We need the fixed base for our plug-in surge protectors. Panel builders run 24 and 48 V signal lines into plant cabinets and want to change a blown protector without touching the wiring. Each base takes four signal wires, their common return and an earth wire, in at one end and out at the other, and the signals must keep running with the plug out. The plug is 44.8 mm long and has nine 2.8 x 0.8 mm blades, two per signal and one for the return. Its ends, underside and blade positions can follow your layout. The base must put 4 to 6 ohm between the two blades of each signal. The plug goes in one way round only, and the same base parts must be settable for either of two voltages, so that the wrong plug is refused. Plugging and pulling should take under 40 N, and a 40 N pull on the plug must not lift the base off its rail.

It sits on an earthed 35 mm top-hat rail to IEC 60715, with lips 1 or 1.5 mm thick. Keep it within 18 mm of rail, 100 mm along the wires and 50 mm above the rail face. It goes on without tools, comes off only with a screwdriver, and is earthed just by being mounted. The screw terminals take 0.2 to 4 mm² (gauge A3 of IEC 60947-1) at 0.5 N·m, and the screws must not fall out. Lines run at up to 77 V DC and 300 mA behind a 315 mA fuse, at full current up to 45 °C and less above that, in cabinets from -40 to 85 °C. It must carry a 10 kA, 8/20 µs surge to the rail and be finger-safe to IP20.

Plan on 100,000 a year. We make terminal blocks, so moulding and stamping are home ground, but our moulding tools take four side slides at most, and the assembly bench has no glue or potting.

**Design reasoning**

**Six terminals in 18 mm**

Four signals, a return and an earth make six terminals at each end, twelve in all. For 4 mm² wire and 0.5 N·m I take an M3 screw in a cage 4.2 mm wide, at 5.2 mm pitch. Six in a row need 31.2 mm. Two across in three tiers fit the width, but a tier takes 15.5 mm of height. Two tiers already reach 44 mm above the rail face, so a third would reach 59.5 mm against the 50 allowed. That leaves three across in two tiers. The upper tier stands 9.1 mm further in, so a screwdriver reaches the lower screws from above.

The terminals form a tower at each end, with the plug in a 45 mm bay between them. The base comes out 90 mm long and 17.7 mm wide.

Something must join the terminals, the plug contacts and the series resistance. An upright board would need its own layer beside the terminals. Three pockets with their partitions take 14.95 mm and the board 1.6 mm, which leaves 1.45 mm of the 18 for two outer walls and the insulation. So the board lies flat over the rail, 87 x 15.2 mm, with its underside 6 mm above the rail face. Each signal crosses it through two 2.4 ohm chip resistors of 5 x 2.5 mm, 4.8 ohm in all, whether the plug is in or not. At 300 mA that is 0.43 W a path and 1.7 W in total.

**A clamp that closes its force in metal**

A screw pressing straight on the wire would cut fine strands as it turns. Instead the screw stands on a brass bar and pulls up a steel cage, which presses the wire against the bar's underside. The cage rises 3 mm in six turns, until it meets the bar, so 0.2 mm² wire is held too.

With a torque factor as low as 0.12, 0.5 N·m gives 0.5/(0.12 x 0.003) = 1,390 N. The cage's two walls are 0.55 x 4.4 mm, so they see 290 MPa in tension, with bending on top. Hardened C45 at 30 HRC yields near 700 MPa; the program doesn't specify that hardness yet. None of this force passes through plastic.

Opened too far, the screw leaves its thread after 1.3 mm, and its head meets the housing's shoulder only after 1.4 mm. It then turns freely on its plain point, which stays in the cage and finds the thread again. The head is 4.1 mm across under a 3.7 mm hole.

The bars rest on a moulded carrier, which takes the screwdriver's push before it reaches the solder. One carrier shape serves both ends, turned round.

**The plug: one way round, one voltage**

Nine folded phosphor bronze contacts stand in the carriers under funnels in the deck. The leaves are 0.17 mm apart, so a 0.8 mm blade spreads each by 0.32 mm. Left whole, each leaf would press with an estimated 8 N. While square blade ends open the leaves, the push would then peak near 18 x 6.3 x tan(17° + 10°) = 58 N, against the 40 N allowed. So a 2.2 mm slit runs through the fold and up both leaves. It leaves half of the 4.4 mm strip to bend, and about 4 N a leaf. Thinner strip would do the same, but would also thin the solder tail, which carries the surge. At friction 0.17, pulling the plug takes 18 x 4 x 0.17 = 12 N.

A middle rib on one tower and two edge ribs on the other admit the plug one way round. For the voltage, a small key with an off-centre pin snaps into a boss on the deck. Turned half round, it moves the pin across the centre line, so one part gives both codes.

**Holding the rail and earthing to it**

A fixed hook goes behind one lip and a latch behind the other. An upright latch arm moulded in one piece with the foot would save a spring, but it has only about 12.8 mm of height to flex in. At 1.4 mm thick and 2 mm of travel its strain is 1.5 x 1.4 x 2/12.8² = 2.6% at each release. I don't want that repeatedly in warm polyamide, so the latch slides on the foot's floor, against a coil spring of 2 N/mm. It is pressed home with 4 N, rising to 8 N when drawn.

With the base centred on 1 mm lips, hook and latch each reach 1.3 mm behind their lip. The recess is 35.4 mm, so 0.2 mm of shift leaves at least 1.1 mm. A 1.5 mm lip, or a pull on the base, pushes the latch out along its ramp, but the flat behind the ramp still holds 0.8 mm of the lip. Drawn 2 mm, the latch clears the lip by 0.7 mm, or 0.5 mm with that shift against it.

Earthing needs a hard grip on bare metal. A clip soldered straight to the board would put its spring force into the joint. I use a separate bow of 0.8 mm spring steel that the rail spreads by 0.75 mm. With a section 1.55 mm deep (I = 0.25 mm⁴), about 36 mm long and 6.1 mm above the grip, the force is 0.75 x 205,000 x 0.25/(6.1² x 36) = 29 N. A soft copper strap with a loop joins it to the board. The latch sits 3.2 mm off centre so that the bow can pass beside it.

A 10 kA, 8/20 µs pulse carries about 1,400 A²s. In the strap's 0.48 mm² that heats the copper by roughly 30 °C. Between the return line and earth I buy in a 230 V, 20 kA gas tube, 8 x 6 mm.

**Making it and putting it together**

At 100,000 a year the five plastic pieces are injection moulded in PA6 V0. The housing is cored from below and uses all four slides: one at each end for the wire entries, one on each side. That is why the inner parts enter from below and a separate foot closes it. The foot needs two slides, the latch and key one each, the carrier none.

Bars, contacts, earth bow and strap are stamped. Cages are sawn from drawn bar, then drilled, broached and tapped. Screws are cold headed. The board is etched in four-layer FR4 with a glass transition at 170 °C. The spring is coiled from stainless wire; the resistors and gas tube are bought.

1. Solder the resistors under the board.
2. Pass each cage on its side over its bar's wide tip, turn it a quarter and run in the screw.
3. Stand the carriers, tube, contacts and terminals on the board and solder them. Solder the strap to the earth bow, then to the board.
4. Push this unit up into the housing.
5. Fit latch and spring to the foot, holding the spring short with a blade, and snap the foot in on eight barbs.
6. Snap in the coding key, then test.

**Check against the brief**

- Size: met. 17.7 mm wide of 18 and 44 mm high of 50; 90 mm long of 100, 90.7 mm with the latch drawn.
- Rail: met. The hook's slot is 1.6 mm, for lips up to 1.5 mm.
- On by hand, off with a screwdriver: met in layout. The earth bow still grips after the latch is drawn, so the base needs a firm tilt; the force for that, and for pressing it on, has yet to be worked out.
- Earthed by mounting: met in layout; the grip, 29 N on 1 mm lips and about 36 N on 1.5 mm lips, is to be measured.
- Plug: met. It has 0.2 mm of end play, enters one way round and is coded for two voltages. Nine contacts.
- Pulling the plug under 40 N: 12 N by estimate, to be tested. It rises with friction.
- Pushing it in under 40 N: to be tested. By estimate the force peaks near 18 x 3.15 x tan(17° + 10°) = 29 N and, should friction reach 0.3 (17°), at 38 N. The lighter grip makes the 10 kA test harder to pass.
- 40 N pull: to be tested. Pulled at one end of the plug, it puts 40 x 39.9/35 = 46 N on the latch.
- Signals with the plug out, and 4 to 6 ohm: met by the circuit, at 4.8 ohm; the program leaves out the tracks.
- Wires: met only with the cage pushed fully open. The entry narrows to 2.7 x 3.1 mm and the clamp to 3 mm high, which passes the 2.4 x 2.8 mm gauge. A loose cage can ride up 1.4 mm and leave 1.6 mm, so it needs a detent to hold it open, which isn't in the model yet.
- 0.5 N·m: to be tested. By estimate the cage's walls hold in tension; their bending, and the roof beside the thread, must still be calculated. And 1,390 N on the 2.3 mm screw tip is about 335 MPa, near the brass's yield, so it may dent the bar, which would then need a harder temper.
- Captive screws: met in layout, by 0.2 mm a side. The full thread runs free only 0.1 mm before the head reaches the shoulder, which is to be tested. An empty open clamp rattles by 1.4 mm.
- 77 V: to be tested. The tightest place drawn is between the resistors and the earth bow, an estimated 0.58 mm with all side play taken up. The bow's top is also only 0.1 mm under the board, so the tracks must keep clear of it.
- 300 mA at 45 °C, and -40 to 85 °C: to be tested. I expect the hottest copper near 110 °C in 45 °C air, so the board is a high-temperature grade. The reduced current above 45 °C is still to be set.
- 10 kA: to be tested. Contacts and resistors are unproven.
- IP20: met. The largest opening toward live metal, the screwdriver's slot in the latch, is about 3.9 x 7.5 mm, against a 12 mm finger.
- Four slides, no glue or potting: met. Fitting the latch spring remains a fiddly hand step.

design.py (build123d, millimetres) builds the pieces and their assembly, and ends with product, the parts list, where each made piece names the folder of its shop programs. Its other words: bodies: what moves as one, the first standing still; joins: how the copies of a body hold; joints: a tree, each at 0 in the pose drawn; holds_by: the pair that keeps a setting, or hand, or load; flexible: thin and springy; stops: copies that meet at the end of a range; couples: gears, screws, belts and cables; springs: their two ends; order: each copy with the way it comes from, and how far; show: about six seconds of the product at work; stands: false if it is held, hung or bolted down; mounted: what a wall, door or bench holds; prop: only held or worked on; yearly: how many are made in a year; spec: the ratings, loads, sizes and flows of such a product; turn: leaves its place by turning; tools: tool points with their payload.

FILE: design.py
"""DIN rail base for a plug-in signal surge protector: twelve screw terminals, nine plug contacts, an earthing foot."""
from math import cos, radians, sin, tan

from build123d import *

# Heights count from the rail's face; the IN end and the latch lie toward +x.

VOLTS, AMPS = 77, 0.3
DRAFT, WALL, FLOOR, PLAY, BLEND = 0.5, 1.0, 2, 0.1, 0.2

# Rail TH 35-7.5 to IEC 60715, and the DIN foot that grips it; its slots also take the 1.5 lips of TH 35-15
RAIL_W, RAIL_H, RAIL_T, RAIL_TROUGH, RAIL_R, RAIL_L, RAIL_FRONT = 35, 7.5, 1, 27, 0.8, 75, -9
RECESS_X, CATCH_X, LIP_SLOT, LIP_MOUTH = 17.7, 16.2, 1.6, 1.8

# Housing
LENGTH, WIDTH, HEIGHT = 90, 17.7, 44
TIER_IN, TIER_UP = 9.1, 15.5
TIERS = [(0, 0), (-TIER_IN, TIER_UP)]  # the upper terminals repeat the lower ones
FACE_X, SILL_Z, SLOPE_Z, STEP_Z, SLOPE = 44.5, 13, 19, HEIGHT - TIER_UP, 15
SIN, COS = sin(radians(SLOPE)), cos(radians(SLOPE))
LIP_X = FACE_X - (STEP_Z - SLOPE_Z) * SIN / COS
MARKER = [(2.5, 0, 0.4), (2.5, 1.5, 0.5), (4, 1.5, 0.5), (4.2, 0.9, 0.2), (7, 0.9, 0.2), (7.2, 1.5, 0.5), (8.7, 1.5, 0.5),
          (8.7, 0, 0.4)]  # groove for a marker strip: up the slope, depth, radius
STEP = [(FACE_X, SLOPE_Z, 2), *[(FACE_X - up * SIN - deep * COS, SLOPE_Z + up * COS - deep * SIN, r) for up, deep, r in MARKER],
        (LIP_X, STEP_Z, 0.4)]
END = [(LENGTH / 2, -1), (LENGTH / 2, SILL_Z - 0.7), (FACE_X, SILL_Z - 0.2), *STEP, (FACE_X - TIER_IN, STEP_Z),
       *[(x - TIER_IN, z + TIER_UP, r) for x, z, r in STEP]]
BAY_X, BAY_Z, GUIDE_X, GUIDE_Y, GUIDE_Z = 22.5, 15.4, 21.4, 4.7, 43
DECK_X, DECK_Y, DECK_Z, DECK_CHAMFER = 21.5, 7.6, 19.4, 1.6
BOSS_AT, BOSS, BOSS_H, BOSS_SLOT = (-1.7, -3.8), (6, 5.6), 4, (1.2, 2)
SOCKET = (4.4, 3.4)
SNAP_X, WINDOW, WINDOW_Z = (-38.4, -26.8, 26.8, 38.4), 2.5, 4.6
SIGHT_AT, SIGHT = (28.7, 13.5), (1.6, 2.5)
NICK_PITCH, NICK_Z, NICK = 3.7, 0.8, 0.5
CORE_HOLE_AT, CORE_HOLE_D, CORE_DEEP = (33.5, 34.8), 2, 5
PANEL, PANEL_DEEP = [(27.9, 38.2), (32.1, 38.2), (30.8, 43), (27.9, 43)], 0.5
TRAY_W, TRAY_STEPS = 15, [(35.5, 0.2), (40.1, 0.35)]  # start, depth; it runs out over the lip
NOTCH_Z = 3.8
HOOK = [(-25, 1), (-25, 0), (-23, 0, 1.4), (-23, -4.9), (-18.8, -5.7, 2), (-CATCH_X, -2.4, 0.5), (-CATCH_X, -LIP_MOUTH, 0.2),
        (-RECESS_X, -LIP_SLOT), (-RECESS_X, 1)]
LUG = [(RECESS_X, 0), (RECESS_X, -2, 0.8), (23.7, -2, 0.8), (23.7, 0)]
ROOM_X, ROOM_Y, ROOM_Z = LENGTH / 2 - 1.1, WIDTH / 2 - WALL, 10.2

# Screw clamp, about the screw's axis and from the open cage's floor; the entry passes gauge A3 of IEC 60947-1
PITCH, SCREW_X, WIRE_Z, TRAVEL = 5.2, 37.6, 13.2, 3
ROWS, TOWER_X = (-PITCH, 0, PITCH), SCREW_X - TIER_IN
MOUTH, THROAT, ACCESS_D, ACCESS_DEEP, SHOULDER_D = (4.3, 5.1), (2.7, 3.1), 4, 0.5, 3.7
BAR_T, BAR_W, BAR_R, BAR_TIP, BAR_LEG, BAR_PIN, BAR_HEAD = 1, 2.6, 0.8, 3.4, -4, 1.5, (1, 4)
BAR_TOP = TRAVEL + BAR_T
CAGE_L, CAGE_W, CAGE_H, CAGE_R, CAGE_FLOOR, CAGE_WINDOW = 4.4, 4.2, 9.5, 0.5, 2.6, (3.1, 4.9)
CAGE_ROOF = CAGE_H - CAGE_FLOOR
THREAD, LEAD, SHANK_L, DOG_D, DOG_L, THREAD_START = 3, 0.5, 6.7, 2.3, 1.4, 1.6
HEAD_D, HEAD_H, HEAD_EDGE, SLOT_W, SLOT_DEEP = 4.1, 1.8, 0.2, 0.7, 0.9
HEAD_ROOM = CAGE_ROOF - BAR_TOP - THREAD_START + PLAY  # past open, the screw leaves its thread before its head bears
SHOULDER_Z = BAR_TOP + SHANK_L + HEAD_H + HEAD_ROOM
SEAT_BACK, SEAT_Z, GROOVE_W, SADDLE_R = BAR_LEG - BAR_T / 2, ROOM_Z - PLAY - WIRE_Z, BAR_W + 0.2, 0.5
POCKET_BACK, POCKET_FRONT, POCKET_W, CHANNEL_W = SEAT_BACK - 0.15, BAR_TIP + 0.15, CAGE_W + 0.35, 2.9
POCKET_L, LEAD_IN, PEDESTAL_X = CAGE_L + 0.5, 1.5, (TOWER_X + SEAT_BACK - 0.2, TOWER_X + BAR_TIP + 0.2)
TERMINALS = [(s, SCREW_X + dx, y, WIRE_Z + dz) for dx, dz in TIERS for y in ROWS for s in (1, -1)]  # 1 to 12

# Plug contacts, for blades of 2.8 x 0.8: x, y and the way that the solder tail points
CONTACT_INNER, CONTACT_OUTER, CONTACT_MIDDLE, CONTACT_Y = 11.8, 17.9, 16.3, 5
SOCKETS = [(s * x, y, s * way) for x, way in ((CONTACT_INNER, -1), (CONTACT_OUTER, 1)) for y in (-CONTACT_Y, CONTACT_Y)
           for s in (1, -1)] + [(CONTACT_MIDDLE, 0, 1)]
FUNNEL, FUNNEL_DEEP = (5.5, 2.8), 0.9
BLADE_SLOT, DECK_T = (3.2, 1), 1.5
CONTACT_T, CONTACT_R, CONTACT_UP, LEAF_ROOT, LEAF_TIP, TAIL_W = 0.5, 1, 1.1, 4.4, 3.2, 1.2
LEAF = [(1.85, CONTACT_T / 2), (1.85, 2.3), (0.25, 7.5), (0.9, 8.95)]  # middle line: base, knee, throat, tip
LEAF_SLIT = (2.2, 5)  # width, height; it halves the force of the leaves
TAIL_X = LEAF_ROOT / 2 + CONTACT_R + CONTACT_T / 2
CHAMBER_Z, CHAMBER_MOUTH, CHAMBER_TOP = 12.9, (4.5, 3.7), (3.6, 3.5)

# Board and what stands on it
BOARD_L, BOARD_W, BOARD_T, BOARD_R, BOARD_Z, PIN_L = 87, 15.2, 1.6, 1, 6, 2.5
BOARD_TOP = BOARD_Z + BOARD_T
BAR_HOLE, CONTACT_HOLE, STRAP_HOLE, TUBE_HOLE, DOWEL_HOLE = 2, 1.5, 1.8, 1, 2
TUBE_X, TUBE_D, TUBE_L, TUBE_PITCH, TUBE_WIRE, TUBE_UP = 2.5, 8, 6, 10, 0.8, 5
CARRIER_X, CARRIER_W, CARRIER_WALL, CRADLE_DEEP, DOWEL_X, DOWEL_D = 8.8, 15.3, 0.8, 0.7, (11, 40), 1.8
TUBE_PINS = [(TUBE_X + s * TUBE_PITCH / 2, 0) for s in (1, -1)]
CHIP = (5, 2.5, 0.6)  # resistors under the board, two to a signal, in line with the contacts' tails
CHIPS = [(s * x, y) for x in (3.9, 14.9) for y in (-CONTACT_Y, CONTACT_Y) for s in (1, -1)]
BAR_PINS = [(s * (x + BAR_LEG), y) for s, x, y, z in TERMINALS]
CONTACT_PINS = [(x + way * TAIL_X, y) for x, y, way in SOCKETS]
DOWELS = [(s * x, 0) for x in DOWEL_X for s in (1, -1)]

# Earth foot, drawn unsprung: a bow whose two jaws wedge the lips between a shoulder and a slanted face
EARTH_T, EARTH_Y, EARTH_ENDS = 0.8, -2.4, (-20.1, 22.7)
EARTH_GRIP, JAW_SLANT, JAW_DEEP = 0.75, 20, 1.9  # the rail spreads the jaws by EARTH_GRIP, with 30 N
BOW_TOP, EAR_L = BOARD_Z - PLAY, 2.4
BOW = [(2, 1.8, 1.1), (4.5, 1.55, 8), (16, 1.55, 8), (19.7, 1.95, 1.2)]  # x, depth, radius
EYE, EYE_R, EYE_Z = (2, 1), 0.2, 3.4
JAW = [(2, EYE_Z - 1, 0.5), *[(x, BOW_TOP - deep, r) for x, deep, r in BOW], (15.4, 0, 0.4),
       *[((RAIL_W - EARTH_GRIP) / 2 + (z + RAIL_T) * tan(radians(JAW_SLANT)), z, 0.3) for z in (0, -JAW_DEEP)]]
EARTH_CLAW = [(17.9, -4, 3), (20, -5.7, 3), (EARTH_ENDS[1], -6.1, 0.4)]
EARTH_HOOK = [(15.2, -2.2, 0.4), (14.8, -3.2, 0.8), (17.8, -5.6, 2), (-EARTH_ENDS[0], -5.2, 0.4)]
EARTH = [(s * x, z, r) for s, nose, end in ((1, EARTH_CLAW, EARTH_ENDS[1]), (-1, EARTH_HOOK, -EARTH_ENDS[0]))
         for x, z, r in [*JAW, *nose, (end, FLOOR, 0.4), (end + EAR_L - 0.6, FLOOR, 0.4), (end + EAR_L, BOW_TOP - 1.1, 0.4),
                         (RECESS_X, BOW_TOP, 3)][::s]]
STRAP_T, STRAP_W, STRAP_R, STRAP_END, STRAP_PIN = 0.3, 1.6, 0.5, EARTH_Y - 0.7, (-CONTACT_MIDDLE - TAIL_X, 0)
STRAP_Z, LOOP_X, LOOP_HIGH, LOOP_LOW = EYE_Z + STRAP_T / 2, (-6, -15), 5.3, 2.7
STRAP = [(0, STRAP_Z), (LOOP_X[0], STRAP_Z), *[(x, LOOP_HIGH) for x in LOOP_X], (LOOP_X[1], LOOP_LOW), (STRAP_PIN[0], LOOP_LOW),
         (STRAP_PIN[0], BOARD_Z + PIN_L)]  # middle line; the loop takes up the base's play across the rail

# Foot
FOOT_X, FOOT_Y, FOOT_WALL = ROOM_X - 0.6, ROOM_Y - PLAY, 1.3
BARB, BARB_W, BARB_Z = [(-0.2, 0), (0.7, 0), (0.7, 0.5), (-0.2, 2.3)], 2.1, WINDOW_Z - WINDOW / 2 + 0.15
WEDGE = [(-42.8, 0.2), (-42.7, -1.4, 0.8), (-23.2, -4.9, 0.2), (-23.2, 0.2, 1.8)]
WEDGE_POCKET, WEDGE_HOLE_AT = [(-38.5, -1.1, 0.3), (-26.8, -3.4, 0.3), (-26.8, -1.1, 0.3)], (-25, -2.6)
WEDGE_CORES = [(-40, -0.7), (-32, -2.2)]
PAD_X, PAD_H, WEB_AT, WEB_R = 24.1, 2.2, (35.6, 1.1), 5.6
RIB_X, RIB, RIB_H = 7.1, (1.1, 9), 2.1
FOOT_HOOK = [(-26, 1), (-23.5, -1.5), (-23.5, -4.8), *HOOK[4:]]
HOOK_CORE_X, HOOK_CORE_Z, HOOK_CORES = (-22.3, -19.3), -3.8, [(-5.3, 2), (3, 6.4)]  # y, width
EARTH_SLOT, CHEEK_Z = EARTH_T + 0.3, 5.4

# Latch
LATCH_Y, LATCH_W, LATCH_Z, LATCH_TOP, LATCH_END, LATCH_T, LATCH_TRAVEL = 3.2, 9, -6.8, -0.25, 43.7, 1.4, 2
PLATE_X, PLATE_Z = LATCH_END - LATCH_T, NOTCH_Z - 0.3
TROUGH_X, TROUGH_W, TROUGH_Z, TOOL_Z = 27, 3.8, -5.2, -3.7
TOE_X, TOE_Z, TOE_L, TOE_W, TOE_T, STEM_T, PEG_X = 23.3, FLOOR + 0.05, 3.2, 6, 2.6, 3.4, 37
HEEL_X, TIE_Z, STOP_X, STOP_Z = 40, -2.8, ROOM_X - LATCH_TRAVEL - 0.05, 5.4  # the stop lug and its tie
LATCH_FACE = [(RECESS_X, -RAIL_T), (RECESS_X - 0.7, -LIP_SLOT),
              (CATCH_X - PLAY, -LIP_SLOT, 0.2)]  # a ramp takes up a thin lip's play
LATCH = [*LATCH_FACE, (17.2, -4.8, 5), (19.4, LATCH_Z, 2), (LATCH_END, LATCH_Z, 0.9),
         (LATCH_END, PLATE_Z), (STOP_X, PLATE_Z, 0.2), (STOP_X, STOP_Z, 0.3), (HEEL_X, STOP_Z, 0.4), (HEEL_X, LATCH_TOP, 0.3),
         (22.8, LATCH_TOP, 0.4), (22.8, -PAD_H, 0.4), (RECESS_X + 0.3, -PAD_H, 0.4)]
LATCH_EYE = [(PEG_X, TROUGH_Z, 0.5), (39.6, TROUGH_Z), (40.2, -5.7), (PLATE_X, -5.7, 0.3), (PLATE_X, TIE_Z, 0.5), (PEG_X, TIE_Z, 0.5)]
NOSE_CORE = [(17.9, -3.1, 0.3), (19.7, -5.7, 1), (23.8, -5.7, 0.4), (23.8, -3.1, 0.4)]
BEAD_AT, BEAD_R = (PLATE_X + 0.2, -4.3), 0.6  # the screwdriver bears here
TOE = [(-TOE_L, LATCH_T, 0.4), (-TOE_L, 0.3), (0.5 - TOE_L, 0), (0, 0), (0, -3)]
FRONT_TOE, REAR_TOE = TOE + [(STEM_T, -3), (STEM_T, TOE_T, 0.8), (0, TOE_T, 0.8)], TOE + [(WALL, -3), (WALL, TOE_T)]
SPRING_D, SPRING_WIRE, SPRING_COILS, SPRING_FREE, SPRING_L = 3.4, 0.45, 7, 12, PEG_X - TROUGH_X
SPRING_Z = TROUGH_Z + PLAY + SPRING_D / 2

# Coding key
KEY_T, KEY_PIN, KEY_PIN_X, KEY_PIN_H, KEY_POCKET, KEY_POCKET_X = 1.1, (1.3, 1.8), -0.7, 5.2, (1.2, 2.8), 0.8
LEG_X, LEG_T, LEG_W, LEG_Z = SOCKET[0] / 2 - PLAY, 0.7, 3, -BOSS_H - DECK_T - 0.2
KEY_LEG = [(LEG_X - LEG_T, 0), (LEG_X - LEG_T, LEG_Z - 1.3), (LEG_X - PLAY, LEG_Z - 1.3), (LEG_X + 0.45, LEG_Z - 0.3), (LEG_X + 0.45, LEG_Z),
           (LEG_X, LEG_Z), (LEG_X, 0)]

ON_FLOOR = (Align.CENTER, Align.CENTER, Align.MIN)


def outline(points):
    """A polygon; a third number rounds that corner."""
    with BuildSketch(mode=Mode.PRIVATE) as shape:
        Polygon(*[p[:2] for p in points], align=None)
        for x, y, radius in (p for p in points if len(p) == 3):
            fillet(shape.vertices().sort_by_distance((x, y, 0))[0], radius)
    return shape.sketch


def strip(path, thickness, radius):
    """The section of bent strip, along its middle line."""
    with BuildSketch(mode=Mode.PRIVATE) as shape:
        with BuildLine():
            FilletPolyline(*path, radius=radius + thickness / 2)
        trace(line_width=thickness)
    return shape.sketch


def block(x0, x1, width, z0, z1, y=0, mode=Mode.ADD):
    """A drafted block or pocket that narrows from z0 toward z1."""
    with BuildSketch(Plane(((x0 + x1) / 2, y, z0)), mode=Mode.PRIVATE) as base:
        Rectangle(x1 - x0, width)
    extrude(base.sketch, z1 - z0, taper=DRAFT, mode=mode)


def terminal_pocket():
    """Room for a seat, and above a lead-in for the cage and screw"""
    mouth, width = ROOM_Z - WIRE_Z, POCKET_W - 2 * (BAR_TOP + WIRE_Z - ROOM_Z) * tan(radians(DRAFT))
    with BuildPart() as pocket:
        block(POCKET_BACK, POCKET_FRONT, POCKET_W, mouth, BAR_TOP)
        with BuildSketch(Plane.XY.offset(BAR_TOP + LEAD_IN), mode=Mode.PRIVATE) as guide:
            Rectangle(POCKET_L, width - 2 * LEAD_IN * tan(radians(DRAFT)))
        loft([pocket.faces().sort_by(Axis.Z)[-1], guide.sketch.face()], ruled=True)
        extrude(guide.sketch, SHOULDER_Z - BAR_TOP - LEAD_IN, taper=DRAFT)
        block(POCKET_BACK, 0, CHANNEL_W, mouth, SHOULDER_Z - 0.3)  # the thick walls behind and in front are cored
        block(0, POCKET_L / 2 + 0.6, CHANNEL_W, mouth, SLOPE_Z + 2 - WIRE_Z)
        with Locations((0, 0, SHOULDER_Z)):
            Cylinder(SHOULDER_D / 2, STEP_Z - WIRE_Z - SHOULDER_Z, align=ON_FLOOR)
    return pocket.part


def housing_room():
    """The inside of the housing, open below"""
    with BuildPart() as room:
        block(TOWER_X + POCKET_BACK - 0.15, TOWER_X + POCKET_FRONT + 0.15, 2 * ROOM_Y - 0.3, ROOM_Z, ROOM_Z + TIER_UP)  # shaft of the tower
        mirror(about=Plane.YZ)
        block(-ROOM_X, ROOM_X, 2 * ROOM_Y, 0, ROOM_Z)
        block(-TOWER_X, TOWER_X, 2 * ROOM_Y - 0.3, ROOM_Z, BAY_Z - WALL)
        block(DECK_CHAMFER - DECK_X, DECK_X - DECK_CHAMFER, 2 * (DECK_Y - WALL), BAY_Z - WALL, DECK_Z - DECK_T)
        extrude(room.faces().sort_by(Axis.Z)[0], RAIL_H, taper=-DRAFT)  # between the hooks
        pocket = terminal_pocket()
        with Locations(*terminal_places()):
            add(pocket)
        for y in (-ROOM_Y, ROOM_Y):  # ribs that hold the board down
            block(-0.45, 0.45, 2.2, BAY_Z - WALL, BOARD_TOP + PLAY, y, Mode.SUBTRACT)
        for x, y, _ in SOCKETS:  # a chamber for each plug contact
            block(x - 3.2, x + 3.2, CHAMBER_MOUTH[1] + 2 * WALL, DECK_Z - DECK_T, CHAMBER_Z, y, Mode.SUBTRACT)
        for x, y, _ in SOCKETS:
            for z, size in ((CHAMBER_Z, CHAMBER_MOUTH), (DECK_Z - DECK_T, CHAMBER_TOP)):
                with BuildSketch(Plane((x, y, z))):
                    RectangleRounded(*size, 0.4)
            loft(ruled=True)
    return room.part


def step_trays():
    """The shallow tray round the lower screw holes, at both ends."""
    with BuildPart() as trays:
        for x, deep in TRAY_STEPS:
            with BuildSketch(Plane.YZ.offset(x)):
                with Locations((0, STEP_Z)):
                    Rectangle(TRAY_W, 2 * deep)
            extrude(amount=FACE_X - x, taper=-DRAFT)
        mirror(about=Plane.YZ)
    return trays.part


def make_housing():
    with BuildPart() as housing:
        with BuildSketch(Plane.XZ):  # stepped ends
            add(outline([(0, -1), *END, (0, HEIGHT)]))
            mirror(about=Plane.YZ)
        extrude(amount=WIDTH / 2, both=True, taper=DRAFT)
        split(bisect_by=Plane.XY)
        with BuildSketch(Plane.XZ):  # fixed rail hook, and the lug at the other lip
            add([outline(HOOK), outline(LUG)])
        extrude(amount=WIDTH / 2, both=True)

        with BuildSketch(Plane.XY.offset(BAY_Z)) as bay:  # plug bay: one middle guide at OUT, two edge guides at IN
            Rectangle(2 * BAY_X, WIDTH + 2)
            with Locations((-BAY_X, 0), (BAY_X, -WIDTH / 2 - 1), (BAY_X, WIDTH / 2 + 1)):
                Rectangle(2 * (BAY_X - GUIDE_X), 2 * GUIDE_Y, mode=Mode.SUBTRACT)
        extrude(amount=HEIGHT - BAY_Z + 1, taper=-DRAFT, mode=Mode.SUBTRACT)
        with BuildSketch(Plane.XZ):  # the guides end under a lead-in
            Polygon((0, GUIDE_Z), (BAY_X + 0.3, GUIDE_Z), (BAY_X + 0.3, HEIGHT - 0.3), (BAY_X + 1.6, HEIGHT + 1), (0, HEIGHT + 1), align=None)
            mirror(about=Plane.YZ)
        extrude(amount=WIDTH, both=True, mode=Mode.SUBTRACT)
        with BuildSketch(Plane.XY.offset(BAY_Z)) as deck:
            Rectangle(2 * DECK_X, 2 * DECK_Y)
            chamfer(deck.vertices(), DECK_CHAMFER)
        extrude(amount=DECK_Z - BAY_Z, taper=DRAFT)
        fillet(housing.faces().sort_by_distance((0, 0, DECK_Z))[0].edges().filter_by(Axis.X), BLEND)
        with BuildSketch(Plane((*BOSS_AT, DECK_Z))):  # coding boss
            RectangleRounded(*BOSS, 0.5)
        extrude(amount=BOSS_H, taper=DRAFT)
        with BuildSketch(Plane((*BOSS_AT, DECK_Z + BOSS_H))):
            Rectangle(*SOCKET)
        extrude(amount=-BOSS_H - DECK_T, taper=DRAFT, mode=Mode.SUBTRACT)
        with Locations((*BOSS_AT, DECK_Z + BOSS_H)):  # slotted front and back: the key goes in either way round, for two codes
            Box(BOSS_SLOT[0], BOSS[1], 2 * BOSS_SLOT[1], mode=Mode.SUBTRACT)
        add(housing_room(), mode=Mode.SUBTRACT)
        add(step_trays(), mode=Mode.SUBTRACT)

        with BuildPart(mode=Mode.PRIVATE) as funnel:  # blade entries
            with BuildSketch():
                Rectangle(*FUNNEL)
            with BuildSketch(Plane.XY.offset(-FUNNEL_DEEP), Plane.XY.offset(-DECK_T)):
                Rectangle(*BLADE_SLOT)
            loft(ruled=True)
        with Locations(*[(x, y, DECK_Z) for x, y, _ in SOCKETS]):
            add(funnel.part, mode=Mode.SUBTRACT)
        with BuildPart(mode=Mode.PRIVATE) as entry:  # wire entries
            with BuildSketch(Plane.YZ.offset(FACE_X - SCREW_X + PLAY)):
                with Locations((0, MOUTH[1] / 2 + SILL_Z - WIRE_Z)):
                    Rectangle(*MOUTH)
            with BuildSketch(Plane.YZ.offset(BAR_TIP)):
                with Locations((0, THROAT[1] / 2)):
                    Rectangle(*THROAT)
            loft(ruled=True)
        with Locations(*terminal_places()):
            add(entry.part, mode=Mode.SUBTRACT)

        with BuildPart(mode=Mode.SUBTRACT):  # hollows that both sides and both ends share
            with BuildSketch(Plane.XZ.offset(WIDTH / 2)):
                add(outline([(x, z, 0.3) for x, z in PANEL]))
            extrude(amount=-PANEL_DEEP)
            with BuildSketch(Plane.XZ.offset(WIDTH / 2)):
                with Locations(CORE_HOLE_AT):
                    Circle(CORE_HOLE_D / 2)
            extrude(amount=-CORE_DEEP, taper=DRAFT)
            mirror(about=Plane.XZ)
            with Locations(*[(TOWER_X, y, HEIGHT - ACCESS_DEEP) for y in ROWS]):  # the lower holes have no flare
                Cone(SHOULDER_D / 2, ACCESS_D / 2, ACCESS_DEEP + PLAY, align=ON_FLOOR)
            mirror(about=Plane.YZ)
        with BuildSketch(Plane.XZ):  # snap windows
            with Locations(*[(x, WINDOW_Z) for x in SNAP_X]):
                RectangleRounded(WINDOW, WINDOW, 0.2)
        extrude(amount=WIDTH, both=True, mode=Mode.SUBTRACT)
        with BuildSketch(Plane.XZ.offset(WIDTH / 2)):
            with Locations(SIGHT_AT):  # the carrier shows in this window
                RectangleRounded(*SIGHT, 0.2)
        extrude(amount=-2 * WALL, mode=Mode.SUBTRACT)
        with BuildSketch(Plane.XZ.offset(WIDTH / 2)):  # nicks along the lower edge
            with Locations((0, NICK_Z)), GridLocations(NICK_PITCH, 0, 4, 1):
                Rectangle(NICK, NICK)
        extrude(amount=-NICK / 2, mode=Mode.SUBTRACT)
        block(ROOM_X - 1, LENGTH / 2 + 1, LATCH_W + 0.3, 0, NOTCH_Z, LATCH_Y, Mode.SUBTRACT)  # the latch comes out here
    return housing.part


def hook_gap():
    """Parts the foot's hook where the earth foot's hook swings"""
    with BuildPart() as gap:
        block(EARTH_ENDS[0] - 1.8, -RAIL_TROUGH / 2, EARTH_SLOT + 0.3, -RAIL_H, 0, EARTH_Y)
    return gap.part


def make_foot():
    with BuildPart() as foot:
        with BuildSketch(Plane.XZ):  # wedge at OUT, pad and curved web at IN
            with Locations(WEB_AT):
                Circle(WEB_R)
            add([outline(WEDGE), outline([(PAD_X, 1), (PAD_X, -PAD_H, 0.8), (WEB_AT[0], -PAD_H), WEB_AT])])
        extrude(amount=WIDTH / 2, both=True, taper=DRAFT)
        for y in (-FOOT_Y, FOOT_Y):  # the fixed rail hook runs on between the housing's walls
            with BuildSketch(Plane.XZ.offset(-EARTH_Y)):
                add(outline(FOOT_HOOK))
            extrude(amount=EARTH_Y - y, taper=DRAFT)
        split(bisect_by=Plane.XY, keep=Keep.BOTTOM)
        add(hook_gap(), mode=Mode.SUBTRACT)
        with BuildSketch(Plane.XZ.offset(WIDTH / 2)):
            add(outline(WEDGE_POCKET))
            with Locations(WEDGE_HOLE_AT):
                Circle(CORE_HOLE_D / 2)
        cores = extrude(amount=-CORE_DEEP, taper=DRAFT, mode=Mode.SUBTRACT)
        mirror(cores, Plane.XZ, mode=Mode.SUBTRACT)
        with BuildSketch(Plane.XZ.offset(WIDTH / 2)) as hollow:
            with Locations(WEB_AT):
                Circle(WEB_R - 0.9)
            split(bisect_by=Plane.XZ.offset(WALL))
            fillet(hollow.vertices(), 0.3)
        extrude(amount=-CORE_DEEP - 1, taper=DRAFT, mode=Mode.SUBTRACT)
        block(RECESS_X, LENGTH / 2, 2 * LATCH_W + 0.5, LATCH_Z, 0, LATCH_Y + LATCH_W / 2, Mode.SUBTRACT)  # the latch's track

        block(-FOOT_X, FOOT_X, 2 * FOOT_Y, 0, BOARD_Z)  # tray that carries the board
        block(WALL - FOOT_X, FOOT_X - WALL, 2 * (FOOT_Y - FOOT_WALL), BOARD_Z, FLOOR, mode=Mode.SUBTRACT)
        for x, z in WEDGE_CORES:
            block(x, WEDGE_HOLE_AT[0], CORE_DEEP, FLOOR, z, mode=Mode.SUBTRACT)
        for y, width in HOOK_CORES:
            block(*HOOK_CORE_X, width, FLOOR, HOOK_CORE_Z, y, Mode.SUBTRACT)
        for x in (-RIB_X, RIB_X):  # ribs in the rail's trough
            block(x - RIB[0] / 2, x + RIB[0] / 2, RIB[1], 0, -RIB_H)
        with BuildSketch(*[Plane.YZ.offset(x) for x in SNAP_X]):
            with Locations((FOOT_Y, BARB_Z)):
                Polygon(*BARB, align=None)
            mirror(about=Plane.YZ)
        extrude(amount=BARB_W / 2, both=True)
        left, right = EARTH_ENDS[0] - EAR_L - PLAY, EARTH_ENDS[1] + EAR_L + PLAY
        for x in (left + 1.2, right - 1.2):  # pockets for the earth foot's ears, and the slot for its jaws
            block(x - 2.4, x + 2.4, EARTH_SLOT + 1.7, FLOOR, CHEEK_Z, EARTH_Y)
        block(left, right, EARTH_SLOT + PLAY, CHEEK_Z, FLOOR, EARTH_Y, Mode.SUBTRACT)
        block(EARTH_ENDS[0] - 0.8, EARTH_ENDS[1] + 0.8, EARTH_SLOT + PLAY, CHEEK_Z, 0, EARTH_Y, Mode.SUBTRACT)
        block(TOE_X, TOE_X + TOE_L + STEM_T + 0.4, TOE_W + 0.3, FLOOR, 0, LATCH_Y, Mode.SUBTRACT)
        block(HEEL_X - 0.3, LENGTH / 2, LATCH_W + 0.5, BOARD_Z, 0, LATCH_Y, Mode.SUBTRACT)
        block(PEG_X, PEG_X + 1.8, TROUGH_W - 0.4, 0, TROUGH_Z + 0.3, LATCH_Y)  # the spring's seat, forked for the fitting blade
        block(PEG_X - 1, PEG_X + 3, WALL + PLAY, TROUGH_Z, SPRING_Z + SPRING_D / 2, LATCH_Y, Mode.SUBTRACT)
        block(PEG_X - 6.5, PEG_X + 1, WALL, 0, SPRING_Z + SPRING_D / 2 + 0.2, LATCH_Y)  # keeps the spring down
    return foot.part


def latch_trough():
    """The spring's room, which runs on into the screwdriver opening."""
    with BuildPart() as trough:
        block(TROUGH_X - PLAY, PEG_X + 2, TROUGH_W + PLAY, BOARD_Z, TROUGH_Z)
        block(PEG_X, LENGTH / 2, TROUGH_W + PLAY, BOARD_Z, TOOL_Z)
    return trough.part


def make_latch():
    with BuildPart() as latch:
        with BuildSketch(Plane.XZ):
            add(outline(LATCH))
        extrude(amount=LATCH_W / 2, both=True, taper=DRAFT)
        with BuildSketch(Plane.XZ.offset(LATCH_W / 2)):  # eye for the screwdriver's tip
            add(outline(LATCH_EYE))
            with Locations(BEAD_AT):
                Circle(BEAD_R, mode=Mode.SUBTRACT)
        eye = extrude(amount=-LATCH_W / 2, taper=DRAFT, mode=Mode.SUBTRACT)
        mirror(eye, Plane.XZ, mode=Mode.SUBTRACT)
        with BuildSketch(Plane.XZ.offset(LATCH_W / 2)):  # the nose is cored to a middle web
            add(outline(NOSE_CORE))
        core = extrude(amount=(LATCH_T - LATCH_W) / 2, taper=DRAFT, mode=Mode.SUBTRACT)
        mirror(core, Plane.XZ, mode=Mode.SUBTRACT)
        with BuildSketch(Plane.XZ):  # two toes that ride on the floor
            for x, toe in ((TOE_X, FRONT_TOE), (HEEL_X, REAR_TOE)):
                with Locations((x, TOE_Z)):
                    add(outline(toe))
        extrude(amount=TOE_W / 2, both=True, taper=DRAFT)
        add(latch_trough(), mode=Mode.SUBTRACT)
    return latch.part


def make_latch_spring():
    with BuildPart() as spring:
        Cylinder(SPRING_D / 2, SPRING_L, align=ON_FLOOR)
        Hole(SPRING_D / 2 - SPRING_WIRE)
    return spring.part


def make_coding_key():
    with BuildPart() as key:
        with BuildSketch():
            RectangleRounded(*BOSS, 0.5)
            with Locations((BOSS[0] / 2, 0), (-BOSS[0] / 2, 0)):
                Rectangle(0.6, 1, mode=Mode.SUBTRACT)
            with Locations((0, BOSS[1] / 2), (0, -BOSS[1] / 2)):
                Rectangle(1, 0.6, mode=Mode.SUBTRACT)
        extrude(amount=KEY_T)
        fillet(key.edges().group_by(Axis.Z)[-1], BLEND)
        with BuildSketch(Plane((KEY_PIN_X, 0, KEY_T))):
            RectangleRounded(*KEY_PIN, 0.4)
        extrude(amount=KEY_PIN_H, taper=1)
        chamfer(key.edges().group_by(Axis.Z)[-1], BLEND)
        with BuildSketch(Plane.XZ):  # two barbed legs snap under the deck
            Polygon(*KEY_LEG, align=None)
            mirror(about=Plane.YZ)
        extrude(amount=LEG_W / 2, both=True)
        with BuildSketch(Plane.XZ.offset(LEG_W / 2)):  # rib in the boss's slot
            SlotOverall(2 * BOSS_SLOT[1] - 0.4, BOSS_SLOT[0] - 0.2, rotation=90)
            split(bisect_by=Plane.XZ)
        extrude(amount=WALL)
        block(KEY_POCKET_X - KEY_POCKET[0] / 2, KEY_POCKET_X + KEY_POCKET[0] / 2, KEY_POCKET[1], KEY_T, 0, mode=Mode.SUBTRACT)
    return key.part


def carrier_hollows():
    """Under both rows of cages, open below"""
    with BuildPart() as hollows:
        for (dx, dz), front in zip(TIERS, (DOWEL_X[1] - WALL, PEDESTAL_X[1] - CARRIER_WALL)):
            block(SCREW_X + dx - POCKET_L / 2, front, BOARD_W - 2 * CARRIER_WALL, BOARD_TOP, WIRE_Z + SEAT_Z + dz - CARRIER_WALL)
    return hollows.part


def make_carrier():
    """Beds the bars, cages and plug contacts of one end and stands on the board"""
    plinth = WIRE_Z + SEAT_Z
    with BuildPart() as seat:  # a floor under the cage, a saddle under the bar's bend, two posts under its head
        block(SEAT_BACK, BAR_TIP, CAGE_W, SEAT_Z, BAR_TOP)
        block(-CAGE_L / 2 - 0.2, CAGE_L / 2 + 0.2, PITCH, BAR_TOP, -CAGE_FLOOR, mode=Mode.SUBTRACT)
        block(0, BAR_TIP + 1, PITCH, BAR_TOP, TRAVEL, mode=Mode.SUBTRACT)
        block(0, BAR_TIP + 1, GROOVE_W, BAR_TOP, 0, mode=Mode.SUBTRACT)
        block(SEAT_BACK - 1, 0, GROOVE_W, BAR_TOP, TRAVEL, mode=Mode.SUBTRACT)
    with BuildPart() as cradle:  # a plug contact lies here, its tail through the opening
        with BuildSketch(Plane.YZ):
            RectangleRounded(2 * LEAF[0][0] + CONTACT_T + PLAY, 4, CONTACT_R + CONTACT_T, align=(Align.CENTER, Align.MIN))
        extrude(amount=LEAF_ROOT / 2 + PLAY, both=True)
        block(LEAF_ROOT / 2 - PLAY, TAIL_X + 1.2, TAIL_W + 1.2, CRADLE_DEEP, -CONTACT_UP)
    with BuildPart() as carrier:
        block(CARRIER_X, TOWER_X, CARRIER_W, BOARD_TOP, BOARD_TOP + CONTACT_UP + CRADLE_DEEP)
        block(TOWER_X, SCREW_X + BAR_TIP + PLAY, BOARD_W, BOARD_TOP, plinth)
        block(*PEDESTAL_X, BOARD_W, BOARD_TOP, plinth + TIER_UP)
        with Locations(*terminal_places()[::2]):
            add(seat.part)
        for s, x, y, z in TERMINALS[::2]:  # grooves for the legs; the saddle is rounded to lie inside the bar's bend
            saddle = x + BAR_LEG + BAR_T / 2 + BAR_R - SADDLE_R
            block(x + SEAT_BACK - 0.5, saddle, GROOVE_W, z + BAR_TOP, BOARD_TOP, y, Mode.SUBTRACT)
            fillet(carrier.edges().sort_by_distance((saddle, y, z + TRAVEL))[0], SADDLE_R)
        add(carrier_hollows(), mode=Mode.SUBTRACT)
        with Locations(*contact_places()[::2]):
            add(cradle.part, mode=Mode.SUBTRACT)
        with Locations(*[(x, 0, BOARD_Z) for x in DOWEL_X]):
            Cylinder(DOWEL_D / 2, BOARD_T, align=ON_FLOOR)
        chamfer(carrier.edges().group_by(Axis.Z)[0], 0.3)
    return carrier.part


def make_clamp_screw():
    with BuildPart() as screw:
        with BuildSketch(Plane.XZ):  # the dog point stays in the cage and finds the thread again
            Polygon((0, 0), (DOG_D / 2, 0), (DOG_D / 2, DOG_L), (THREAD / 2, THREAD_START), (THREAD / 2, SHANK_L), (0, SHANK_L), align=None)
        revolve()
        with Locations((0, 0, SHANK_L)):
            Cylinder(HEAD_D / 2, HEAD_H, align=ON_FLOOR)
        chamfer(screw.edges().group_by(Axis.Z)[-1], HEAD_EDGE)
        with Locations((0, 0, SHANK_L + HEAD_H)):
            Box(HEAD_D, SLOT_W, 2 * SLOT_DEEP, mode=Mode.SUBTRACT)
    return screw.part


def make_clamp_cage():
    with BuildPart() as cage:
        with BuildSketch(Plane.YZ):  # a closed ring; its deep floor shuts the entry as it rises; no serrations
            with Locations((0, CAGE_H / 2 - CAGE_FLOOR)):
                RectangleRounded(CAGE_W, CAGE_H, CAGE_R)
            RectangleRounded(*CAGE_WINDOW, CAGE_R / 2, align=(Align.CENTER, Align.MIN), mode=Mode.SUBTRACT)
        extrude(amount=CAGE_L / 2, both=True)
        with Locations((0, 0, CAGE_ROOF)):
            Hole(THREAD / 2, CAGE_ROOF - BAR_TOP)
    return cage.part


def current_bar(rise):
    """A tongue through the cage with a hammer head at its tip, and a leg that is soldered in the board."""
    with BuildPart() as bar:
        with BuildSketch(Plane.XZ):
            add(strip([(BAR_TIP, BAR_TOP - BAR_T / 2), (BAR_LEG, BAR_TOP - BAR_T / 2), (BAR_LEG, 0)], BAR_T, BAR_R))
        extrude(amount=BAR_W / 2, both=True)
        with Locations((BAR_TIP - BAR_HEAD[0] / 2, 0, TRAVEL)):
            Box(*BAR_HEAD, BAR_T, align=ON_FLOOR)
        with BuildSketch(Plane((BAR_LEG, 0, 0))):
            Rectangle(BAR_T, BAR_PIN)
        extrude(amount=BOARD_TOP - PIN_L - WIRE_Z - rise)
    return bar.part


def make_short_bar():
    return current_bar(0)


def make_long_bar():
    return current_bar(TIER_UP)


def make_plug_contact():
    with BuildPart() as contact:
        with BuildSketch(Plane.YZ):  # two leaves that press on the blade's faces with 4 N each
            add(strip([(-y, z) for y, z in reversed(LEAF)] + LEAF, CONTACT_T, CONTACT_R))
        extrude(amount=LEAF_ROOT / 2, both=True)
        with BuildSketch(Plane.XZ):  # they narrow from the knee
            Polygon((LEAF_ROOT / 2, LEAF[1][1]), (LEAF_ROOT, LEAF[3][1] + 0.2), (LEAF_TIP / 2, LEAF[3][1] + 0.2), align=None)
            mirror(about=Plane.YZ)
        extrude(amount=LEAF_ROOT, both=True, mode=Mode.SUBTRACT)
        with BuildSketch(Plane.XZ):  # the tail twists, so that the leaves centre on the blade
            add(strip([(0, CONTACT_T / 2), (TAIL_X, CONTACT_T / 2), (TAIL_X, -CONTACT_UP - PIN_L)], CONTACT_T, CONTACT_R))
        extrude(amount=TAIL_W / 2, both=True)
        with BuildSketch(Plane.XZ):  # a slit through the fold and up both leaves softens them
            RectangleRounded(LEAF_SLIT[0], 2 * LEAF_SLIT[1], 0.5)
        extrude(amount=LEAF_ROOT, both=True, mode=Mode.SUBTRACT)
    return contact.part


def make_earth_foot():
    with BuildPart() as earth:
        with BuildSketch(Plane.XZ):
            add(outline(EARTH))
            with Locations((0, EYE_Z + EYE[1] / 2)):  # eye for the strap
                RectangleRounded(*EYE, EYE_R, mode=Mode.SUBTRACT)
        extrude(amount=EARTH_T / 2, both=True)
    return earth.part


def make_earth_strap():
    """Joins the earth foot to the board and follows its bow, so that no spring force reaches the solder"""
    with BuildPart() as strap:
        with BuildSketch(Plane.XZ):
            add(strip(STRAP, STRAP_T, STRAP_R))
        extrude(amount=STRAP_W / 2, both=True)
        with Locations((0, STRAP_END, EYE_Z)):
            Box(STRAP_W, STRAP_W / 2 - STRAP_END, STRAP_T, align=(Align.CENTER, Align.MIN, Align.MIN))
    return strap.part


def make_board():
    with BuildPart() as board:
        with BuildSketch():
            RectangleRounded(BOARD_L, BOARD_W, BOARD_R)
            for pins, d in ((BAR_PINS, BAR_HOLE), (CONTACT_PINS, CONTACT_HOLE), ([STRAP_PIN], STRAP_HOLE),
                            (TUBE_PINS, TUBE_HOLE), (DOWELS, DOWEL_HOLE)):
                with Locations(*pins):
                    Circle(d / 2, mode=Mode.SUBTRACT)
        extrude(amount=BOARD_T)
    return board.part


def make_resistor():
    with BuildPart() as resistor:
        Box(*CHIP, align=(Align.CENTER, Align.CENTER, Align.MAX))
    return resistor.part


def make_gas_tube():
    with BuildPart() as tube:
        with BuildLine(Plane.XZ):
            FilletPolyline((-TUBE_PITCH / 2, -PIN_L), (-TUBE_PITCH / 2, TUBE_UP), (TUBE_PITCH / 2, TUBE_UP), (TUBE_PITCH / 2, -PIN_L), radius=1)
        with BuildSketch(Plane((-TUBE_PITCH / 2, 0, -PIN_L))):
            Circle(TUBE_WIRE / 2)
        sweep()
        with Locations((0, 0, TUBE_UP)):
            Cylinder(TUBE_D / 2, TUBE_L, rotation=(0, 90, 0))
    return tube.part


def make_rail():
    half = [((RAIL_TROUGH - RAIL_T) / 2, RAIL_T / 2), ((RAIL_TROUGH - RAIL_T) / 2, RAIL_H - RAIL_T / 2), (RAIL_W / 2, RAIL_H - RAIL_T / 2)]
    with BuildPart() as rail:
        with BuildSketch(Plane.XZ):
            add(strip([(-x, z) for x, z in reversed(half)] + half, RAIL_T, RAIL_R))
        extrude(amount=RAIL_L, dir=(0, 1, 0))
    return rail.part


def terminal_places():
    """Terminals 1 to 12: on the screw's axis at the open cage's floor, x toward the wire entry."""
    return [Location((s * x, y, z), 90 - 90 * s) for s, x, y, z in TERMINALS]


def contact_places():
    """The plug contacts: under the middle of the base, x toward the tail."""
    return [Location((x, y, BOARD_TOP + CONTACT_UP), 90 - 90 * way) for x, y, way in SOCKETS]


if __name__ == "__main__":
    on_rail = Location((0, 0, RAIL_H))
    terminals = [on_rail * place for place in terminal_places()]
    screw, cage, short_bar, long_bar = make_clamp_screw(), make_clamp_cage(), make_short_bar(), make_long_bar()
    carrier, contact, resistor = make_carrier(), make_plug_contact(), make_resistor()
    assembly = Compound(children=[
        on_rail * make_housing(),  # Housing-1
        on_rail * make_foot(),  # Foot-1
        Location((0, LATCH_Y, RAIL_H)) * make_latch(),  # Latch-1
        Location((TROUGH_X, LATCH_Y, RAIL_H + SPRING_Z), (0, 90, 0)) * make_latch_spring(),  # Latch spring-1
        Location((*BOSS_AT, RAIL_H + DECK_Z + BOSS_H)) * make_coding_key(),  # Coding key-1
        Location((0, 0, RAIL_H + BOARD_Z)) * make_board(),  # Board-1
        *[Location((x, y, RAIL_H + BOARD_Z)) * resistor for x, y in CHIPS],  # Resistor
        Location((TUBE_X, 0, RAIL_H + BOARD_TOP)) * make_gas_tube(),  # Gas tube-1
        Location((0, EARTH_Y, RAIL_H)) * make_earth_foot(),  # Earth foot-1
        on_rail * make_earth_strap(),  # Earth strap-1
        *[on_rail * Rot(Z=angle) * carrier for angle in (0, 180)],  # Carrier
        *[on_rail * place * contact for place in contact_places()],  # Plug contact
        *[place * short_bar for place in terminals[:6]],  # Short bar
        *[place * long_bar for place in terminals[6:]],  # Long bar
        *[place * cage for place in terminals],  # Clamp cage
        *[place * Pos(0, 0, BAR_TOP) * screw for place in terminals],  # Clamp screw
        Location((0, RAIL_FRONT, 0)) * make_rail(),  # Rail-1
    ])


def copies(name, count):
    return [f"{name}-{n + 1}" for n in range(count)]


NUMBERS = range(1, len(TERMINALS) + 1)
BARS, CONTACTS = copies("Short bar", 6) + copies("Long bar", 6), copies("Plug contact", len(SOCKETS))
CAGES, SCREWS, CARRIERS = copies("Clamp cage", len(TERMINALS)), copies("Clamp screw", len(TERMINALS)), copies("Carrier", 2)
RESISTORS = copies("Resistor", len(CHIPS))
TURN = 360 * TRAVEL / LEAD
UP, DOWN = [0, 0, 1], [0, 0, -1]
POLYAMIDE = "PA6 V0"

product = {
    "name": "DIN rail surge protection base",
    "yearly": 100000,
    "pieces": {
        "Housing": {"folder": "housing", "material": POLYAMIDE, "finish": "black plastic"},
        "Foot": {"folder": "foot", "material": POLYAMIDE, "finish": "black plastic"},
        "Latch": {"folder": "latch", "material": POLYAMIDE, "finish": "black plastic"},
        "Latch spring": {"folder": "latch_spring", "material": "stainless steel 304", "finish": "stainless steel"},
        "Coding key": {"folder": "coding_key", "material": POLYAMIDE, "finish": "#7cc674 plastic"},
        "Board": {"folder": "board", "material": "FR4", "finish": "green plastic"},  # glass transition at 170 °C
        "Resistor": {"bought": "chip resistor 2010, 2.4 ohm, 0.75 W", "finish": "black plastic", "material": "ceramic Al2O3", "grams": 0.03},
        "Gas tube": {"bought": "gas discharge tube 8 x 6, two-pole, 230 V 20 kA", "finish": "white plastic", "material": "ceramic Al2O3", "grams": 1.5},
        "Earth foot": {"folder": "earth_foot", "material": "spring steel", "finish": "tin", "flexible": True},
        "Earth strap": {"folder": "earth_strap", "material": "copper", "finish": "tin"},
        "Carrier": {"folder": "carrier", "material": POLYAMIDE, "finish": "black plastic"},
        "Plug contact": {"folder": "plug_contact", "material": "phosphor bronze", "finish": "tin"},
        "Short bar": {"folder": "short_bar", "material": "brass C260", "finish": "tin"},
        "Long bar": {"folder": "long_bar", "material": "brass C260", "finish": "tin"},
        "Clamp cage": {"folder": "clamp_cage", "material": "steel C45", "finish": "zinc steel",
                       "threads": [{"male": False, "d": THREAD, "pitch": LEAD, "from": [0, 0, CAGE_ROOF], "to": [0, 0, CAGE_WINDOW[1]]}]},
        "Clamp screw": {"folder": "clamp_screw", "material": "bolt steel 23MnB4", "finish": "zinc steel",
                        "threads": [{"male": True, "d": THREAD, "pitch": LEAD, "from": [0, 0, DOG_L], "to": [0, 0, SHANK_L - 1.5 * LEAD]}]},
        "Rail": {"bought": "DIN rail TH 35-7.5", "material": "galvanised steel DX51D", "finish": "zinc steel", "prop": True},
    },
    "bodies": {"base": ["Housing-1"], "latch": ["Latch-1"],
               **{f"screw {n}": [SCREWS[n - 1]] for n in NUMBERS}, **{f"cage {n}": [CAGES[n - 1]] for n in NUMBERS}},
    "joins": [["Foot-1", "Housing-1", "snap"], ["Coding key-1", "Housing-1", "snap"], ["Earth strap-1", "Earth foot-1", "solder"],
              *[[part, "Board-1", "solder"] for part in BARS + CONTACTS + RESISTORS + ["Gas tube-1", "Earth strap-1"]]],
    "joints": [
        {"name": "latch", "type": "slide", "on": "base", "moves": "latch", "at": [TOE_X, LATCH_Y, RAIL_H], "axis": [1, 0, 0], "range": [0, LATCH_TRAVEL]},
        *[{"name": f"screw {n}", "type": "hinge", "on": "base", "moves": f"screw {n}", "at": [s * x, y, RAIL_H + z + BAR_TOP + SHANK_L],
           "axis": DOWN, "range": [0, TURN], "holds_by": [SCREWS[n - 1], CAGES[n - 1]]} for n, (s, x, y, z) in zip(NUMBERS, TERMINALS)],
        *[{"name": f"cage {n}", "type": "slide", "on": "base", "moves": f"cage {n}", "at": [s * x, y, RAIL_H + z],
           "axis": UP, "range": [0, TRAVEL]} for n, (s, x, y, z) in zip(NUMBERS, TERMINALS)]],
    "couples": [{"follows": f"cage {n}", "drive": f"screw {n}", "ratio": LEAD / 360, "between": [CAGES[n - 1], SCREWS[n - 1]]} for n in NUMBERS],
    "stops": [{"joint": "latch", "at": 0, "between": ["Latch-1", "Foot-1"]}, {"joint": "latch", "at": LATCH_TRAVEL, "between": ["Latch-1", "Housing-1"]},
              *[{"joint": f"cage {n}", "at": end, "between": [CAGES[n - 1], stop]} for n in NUMBERS
                for end, stop in ((0, CARRIERS[1 - n % 2]), (TRAVEL, BARS[n - 1]))]],
    "springs": [{"copy": "Latch spring-1", "from": ["base", [PEG_X, LATCH_Y, RAIL_H + SPRING_Z]], "to": ["latch", [TROUGH_X, LATCH_Y, RAIL_H + SPRING_Z]]}],
    "order": [
        *[{"group": f"terminal {n}", "steps": [
            {"put": [BARS[n - 1]]},
            {"put": [CAGES[n - 1]], "turn": {"at": [s * x, y, RAIL_H + z + BAR_TOP - BAR_T / 2], "axis": [1, 0, 0], "angle": 90},
             "path": [[0, -1, 0], [10 * s, 0, 0]]},  # on its side over the hammer head, then a quarter turn
            {"put": [SCREWS[n - 1]], "from": UP, "travel": 10}]} for n, (s, x, y, z) in zip(NUMBERS, TERMINALS)],
        {"group": "earth", "steps": [{"put": ["Earth foot-1"]}, {"put": ["Earth strap-1"], "from": [0, 1, 0], "travel": 10}]},
        {"group": "insert", "steps": [
            {"put": ["Board-1"]},
            {"put": RESISTORS, "from": DOWN, "travel": 10},
            {"put": CARRIERS + ["Gas tube-1"], "from": UP, "travel": 10},
            {"put": CONTACTS, "from": UP, "travel": 30},
            *[{"put": [f"@terminal {n}"], "from": UP, "travel": 40} for n in NUMBERS],
            {"put": ["@earth"], "from": DOWN, "travel": 10}]},
        {"group": "bottom", "steps": [
            {"put": ["Latch-1"]},
            {"put": ["Latch spring-1"], "from": UP, "travel": 15},
            {"put": ["Foot-1"], "path": [[-TOE_L - 0.2, 0, 0], [0, 0, 15]]}]},  # the forked seat drops astride a blade that holds the spring short
        {"put": ["Housing-1"]},
        {"put": ["@insert"], "from": DOWN, "travel": 55},
        {"put": ["@bottom"], "from": DOWN, "travel": 20},
        {"put": ["Coding key-1"], "from": UP, "travel": 30},
        {"put": ["Rail-1"], "from": [0, 1, 0], "travel": 25}],  # the base is hooked on one lip and swung down until it latches
    "show": [{"move": {f"screw {n}": TURN for n in NUMBERS}, "seconds": 2}, {"move": {f"screw {n}": 0 for n in NUMBERS}, "seconds": 2},
             {"move": {"latch": LATCH_TRAVEL}, "seconds": 1.2}, {"move": {"latch": 0}, "seconds": 0.8}],
    "stands": False,
    "mounted": ["Rail-1"],
    "spec": {"mates": [["Housing-1", "DIN foot"], ["Rail-1", "DIN rail"]],
             "swap": {"pull": UP, "grip": "Housing-1", "release": "latch", "live": False, "tools": True},  # it tilts off about the hook
             "size": [LENGTH, None, RAIL_H + HEIGHT], "grams": 56, "volts": VOLTS, "amps": AMPS, "watts_lost": 1.7, "ip": 20,
             "celsius": [-40, 85], "ambient": 45,
             "ka": 10,  # an 8/20 us surge; a 315 mA fuse upstream limits the fault current
             "work": [{"drive": "screw 1", "by": "hand", "out": "cage 1", "travel": TRAVEL, "newtons": 700}],  # through a screwdriver
             "loads": [{"joint": "screw 1", "newton_metres": 0.5}, {"on": "Housing-1", "newtons": 50, "way": UP, "at": [0, 0, RAIL_H + DECK_Z]},
                       {"joint": "latch", "newtons": 50}]},
}
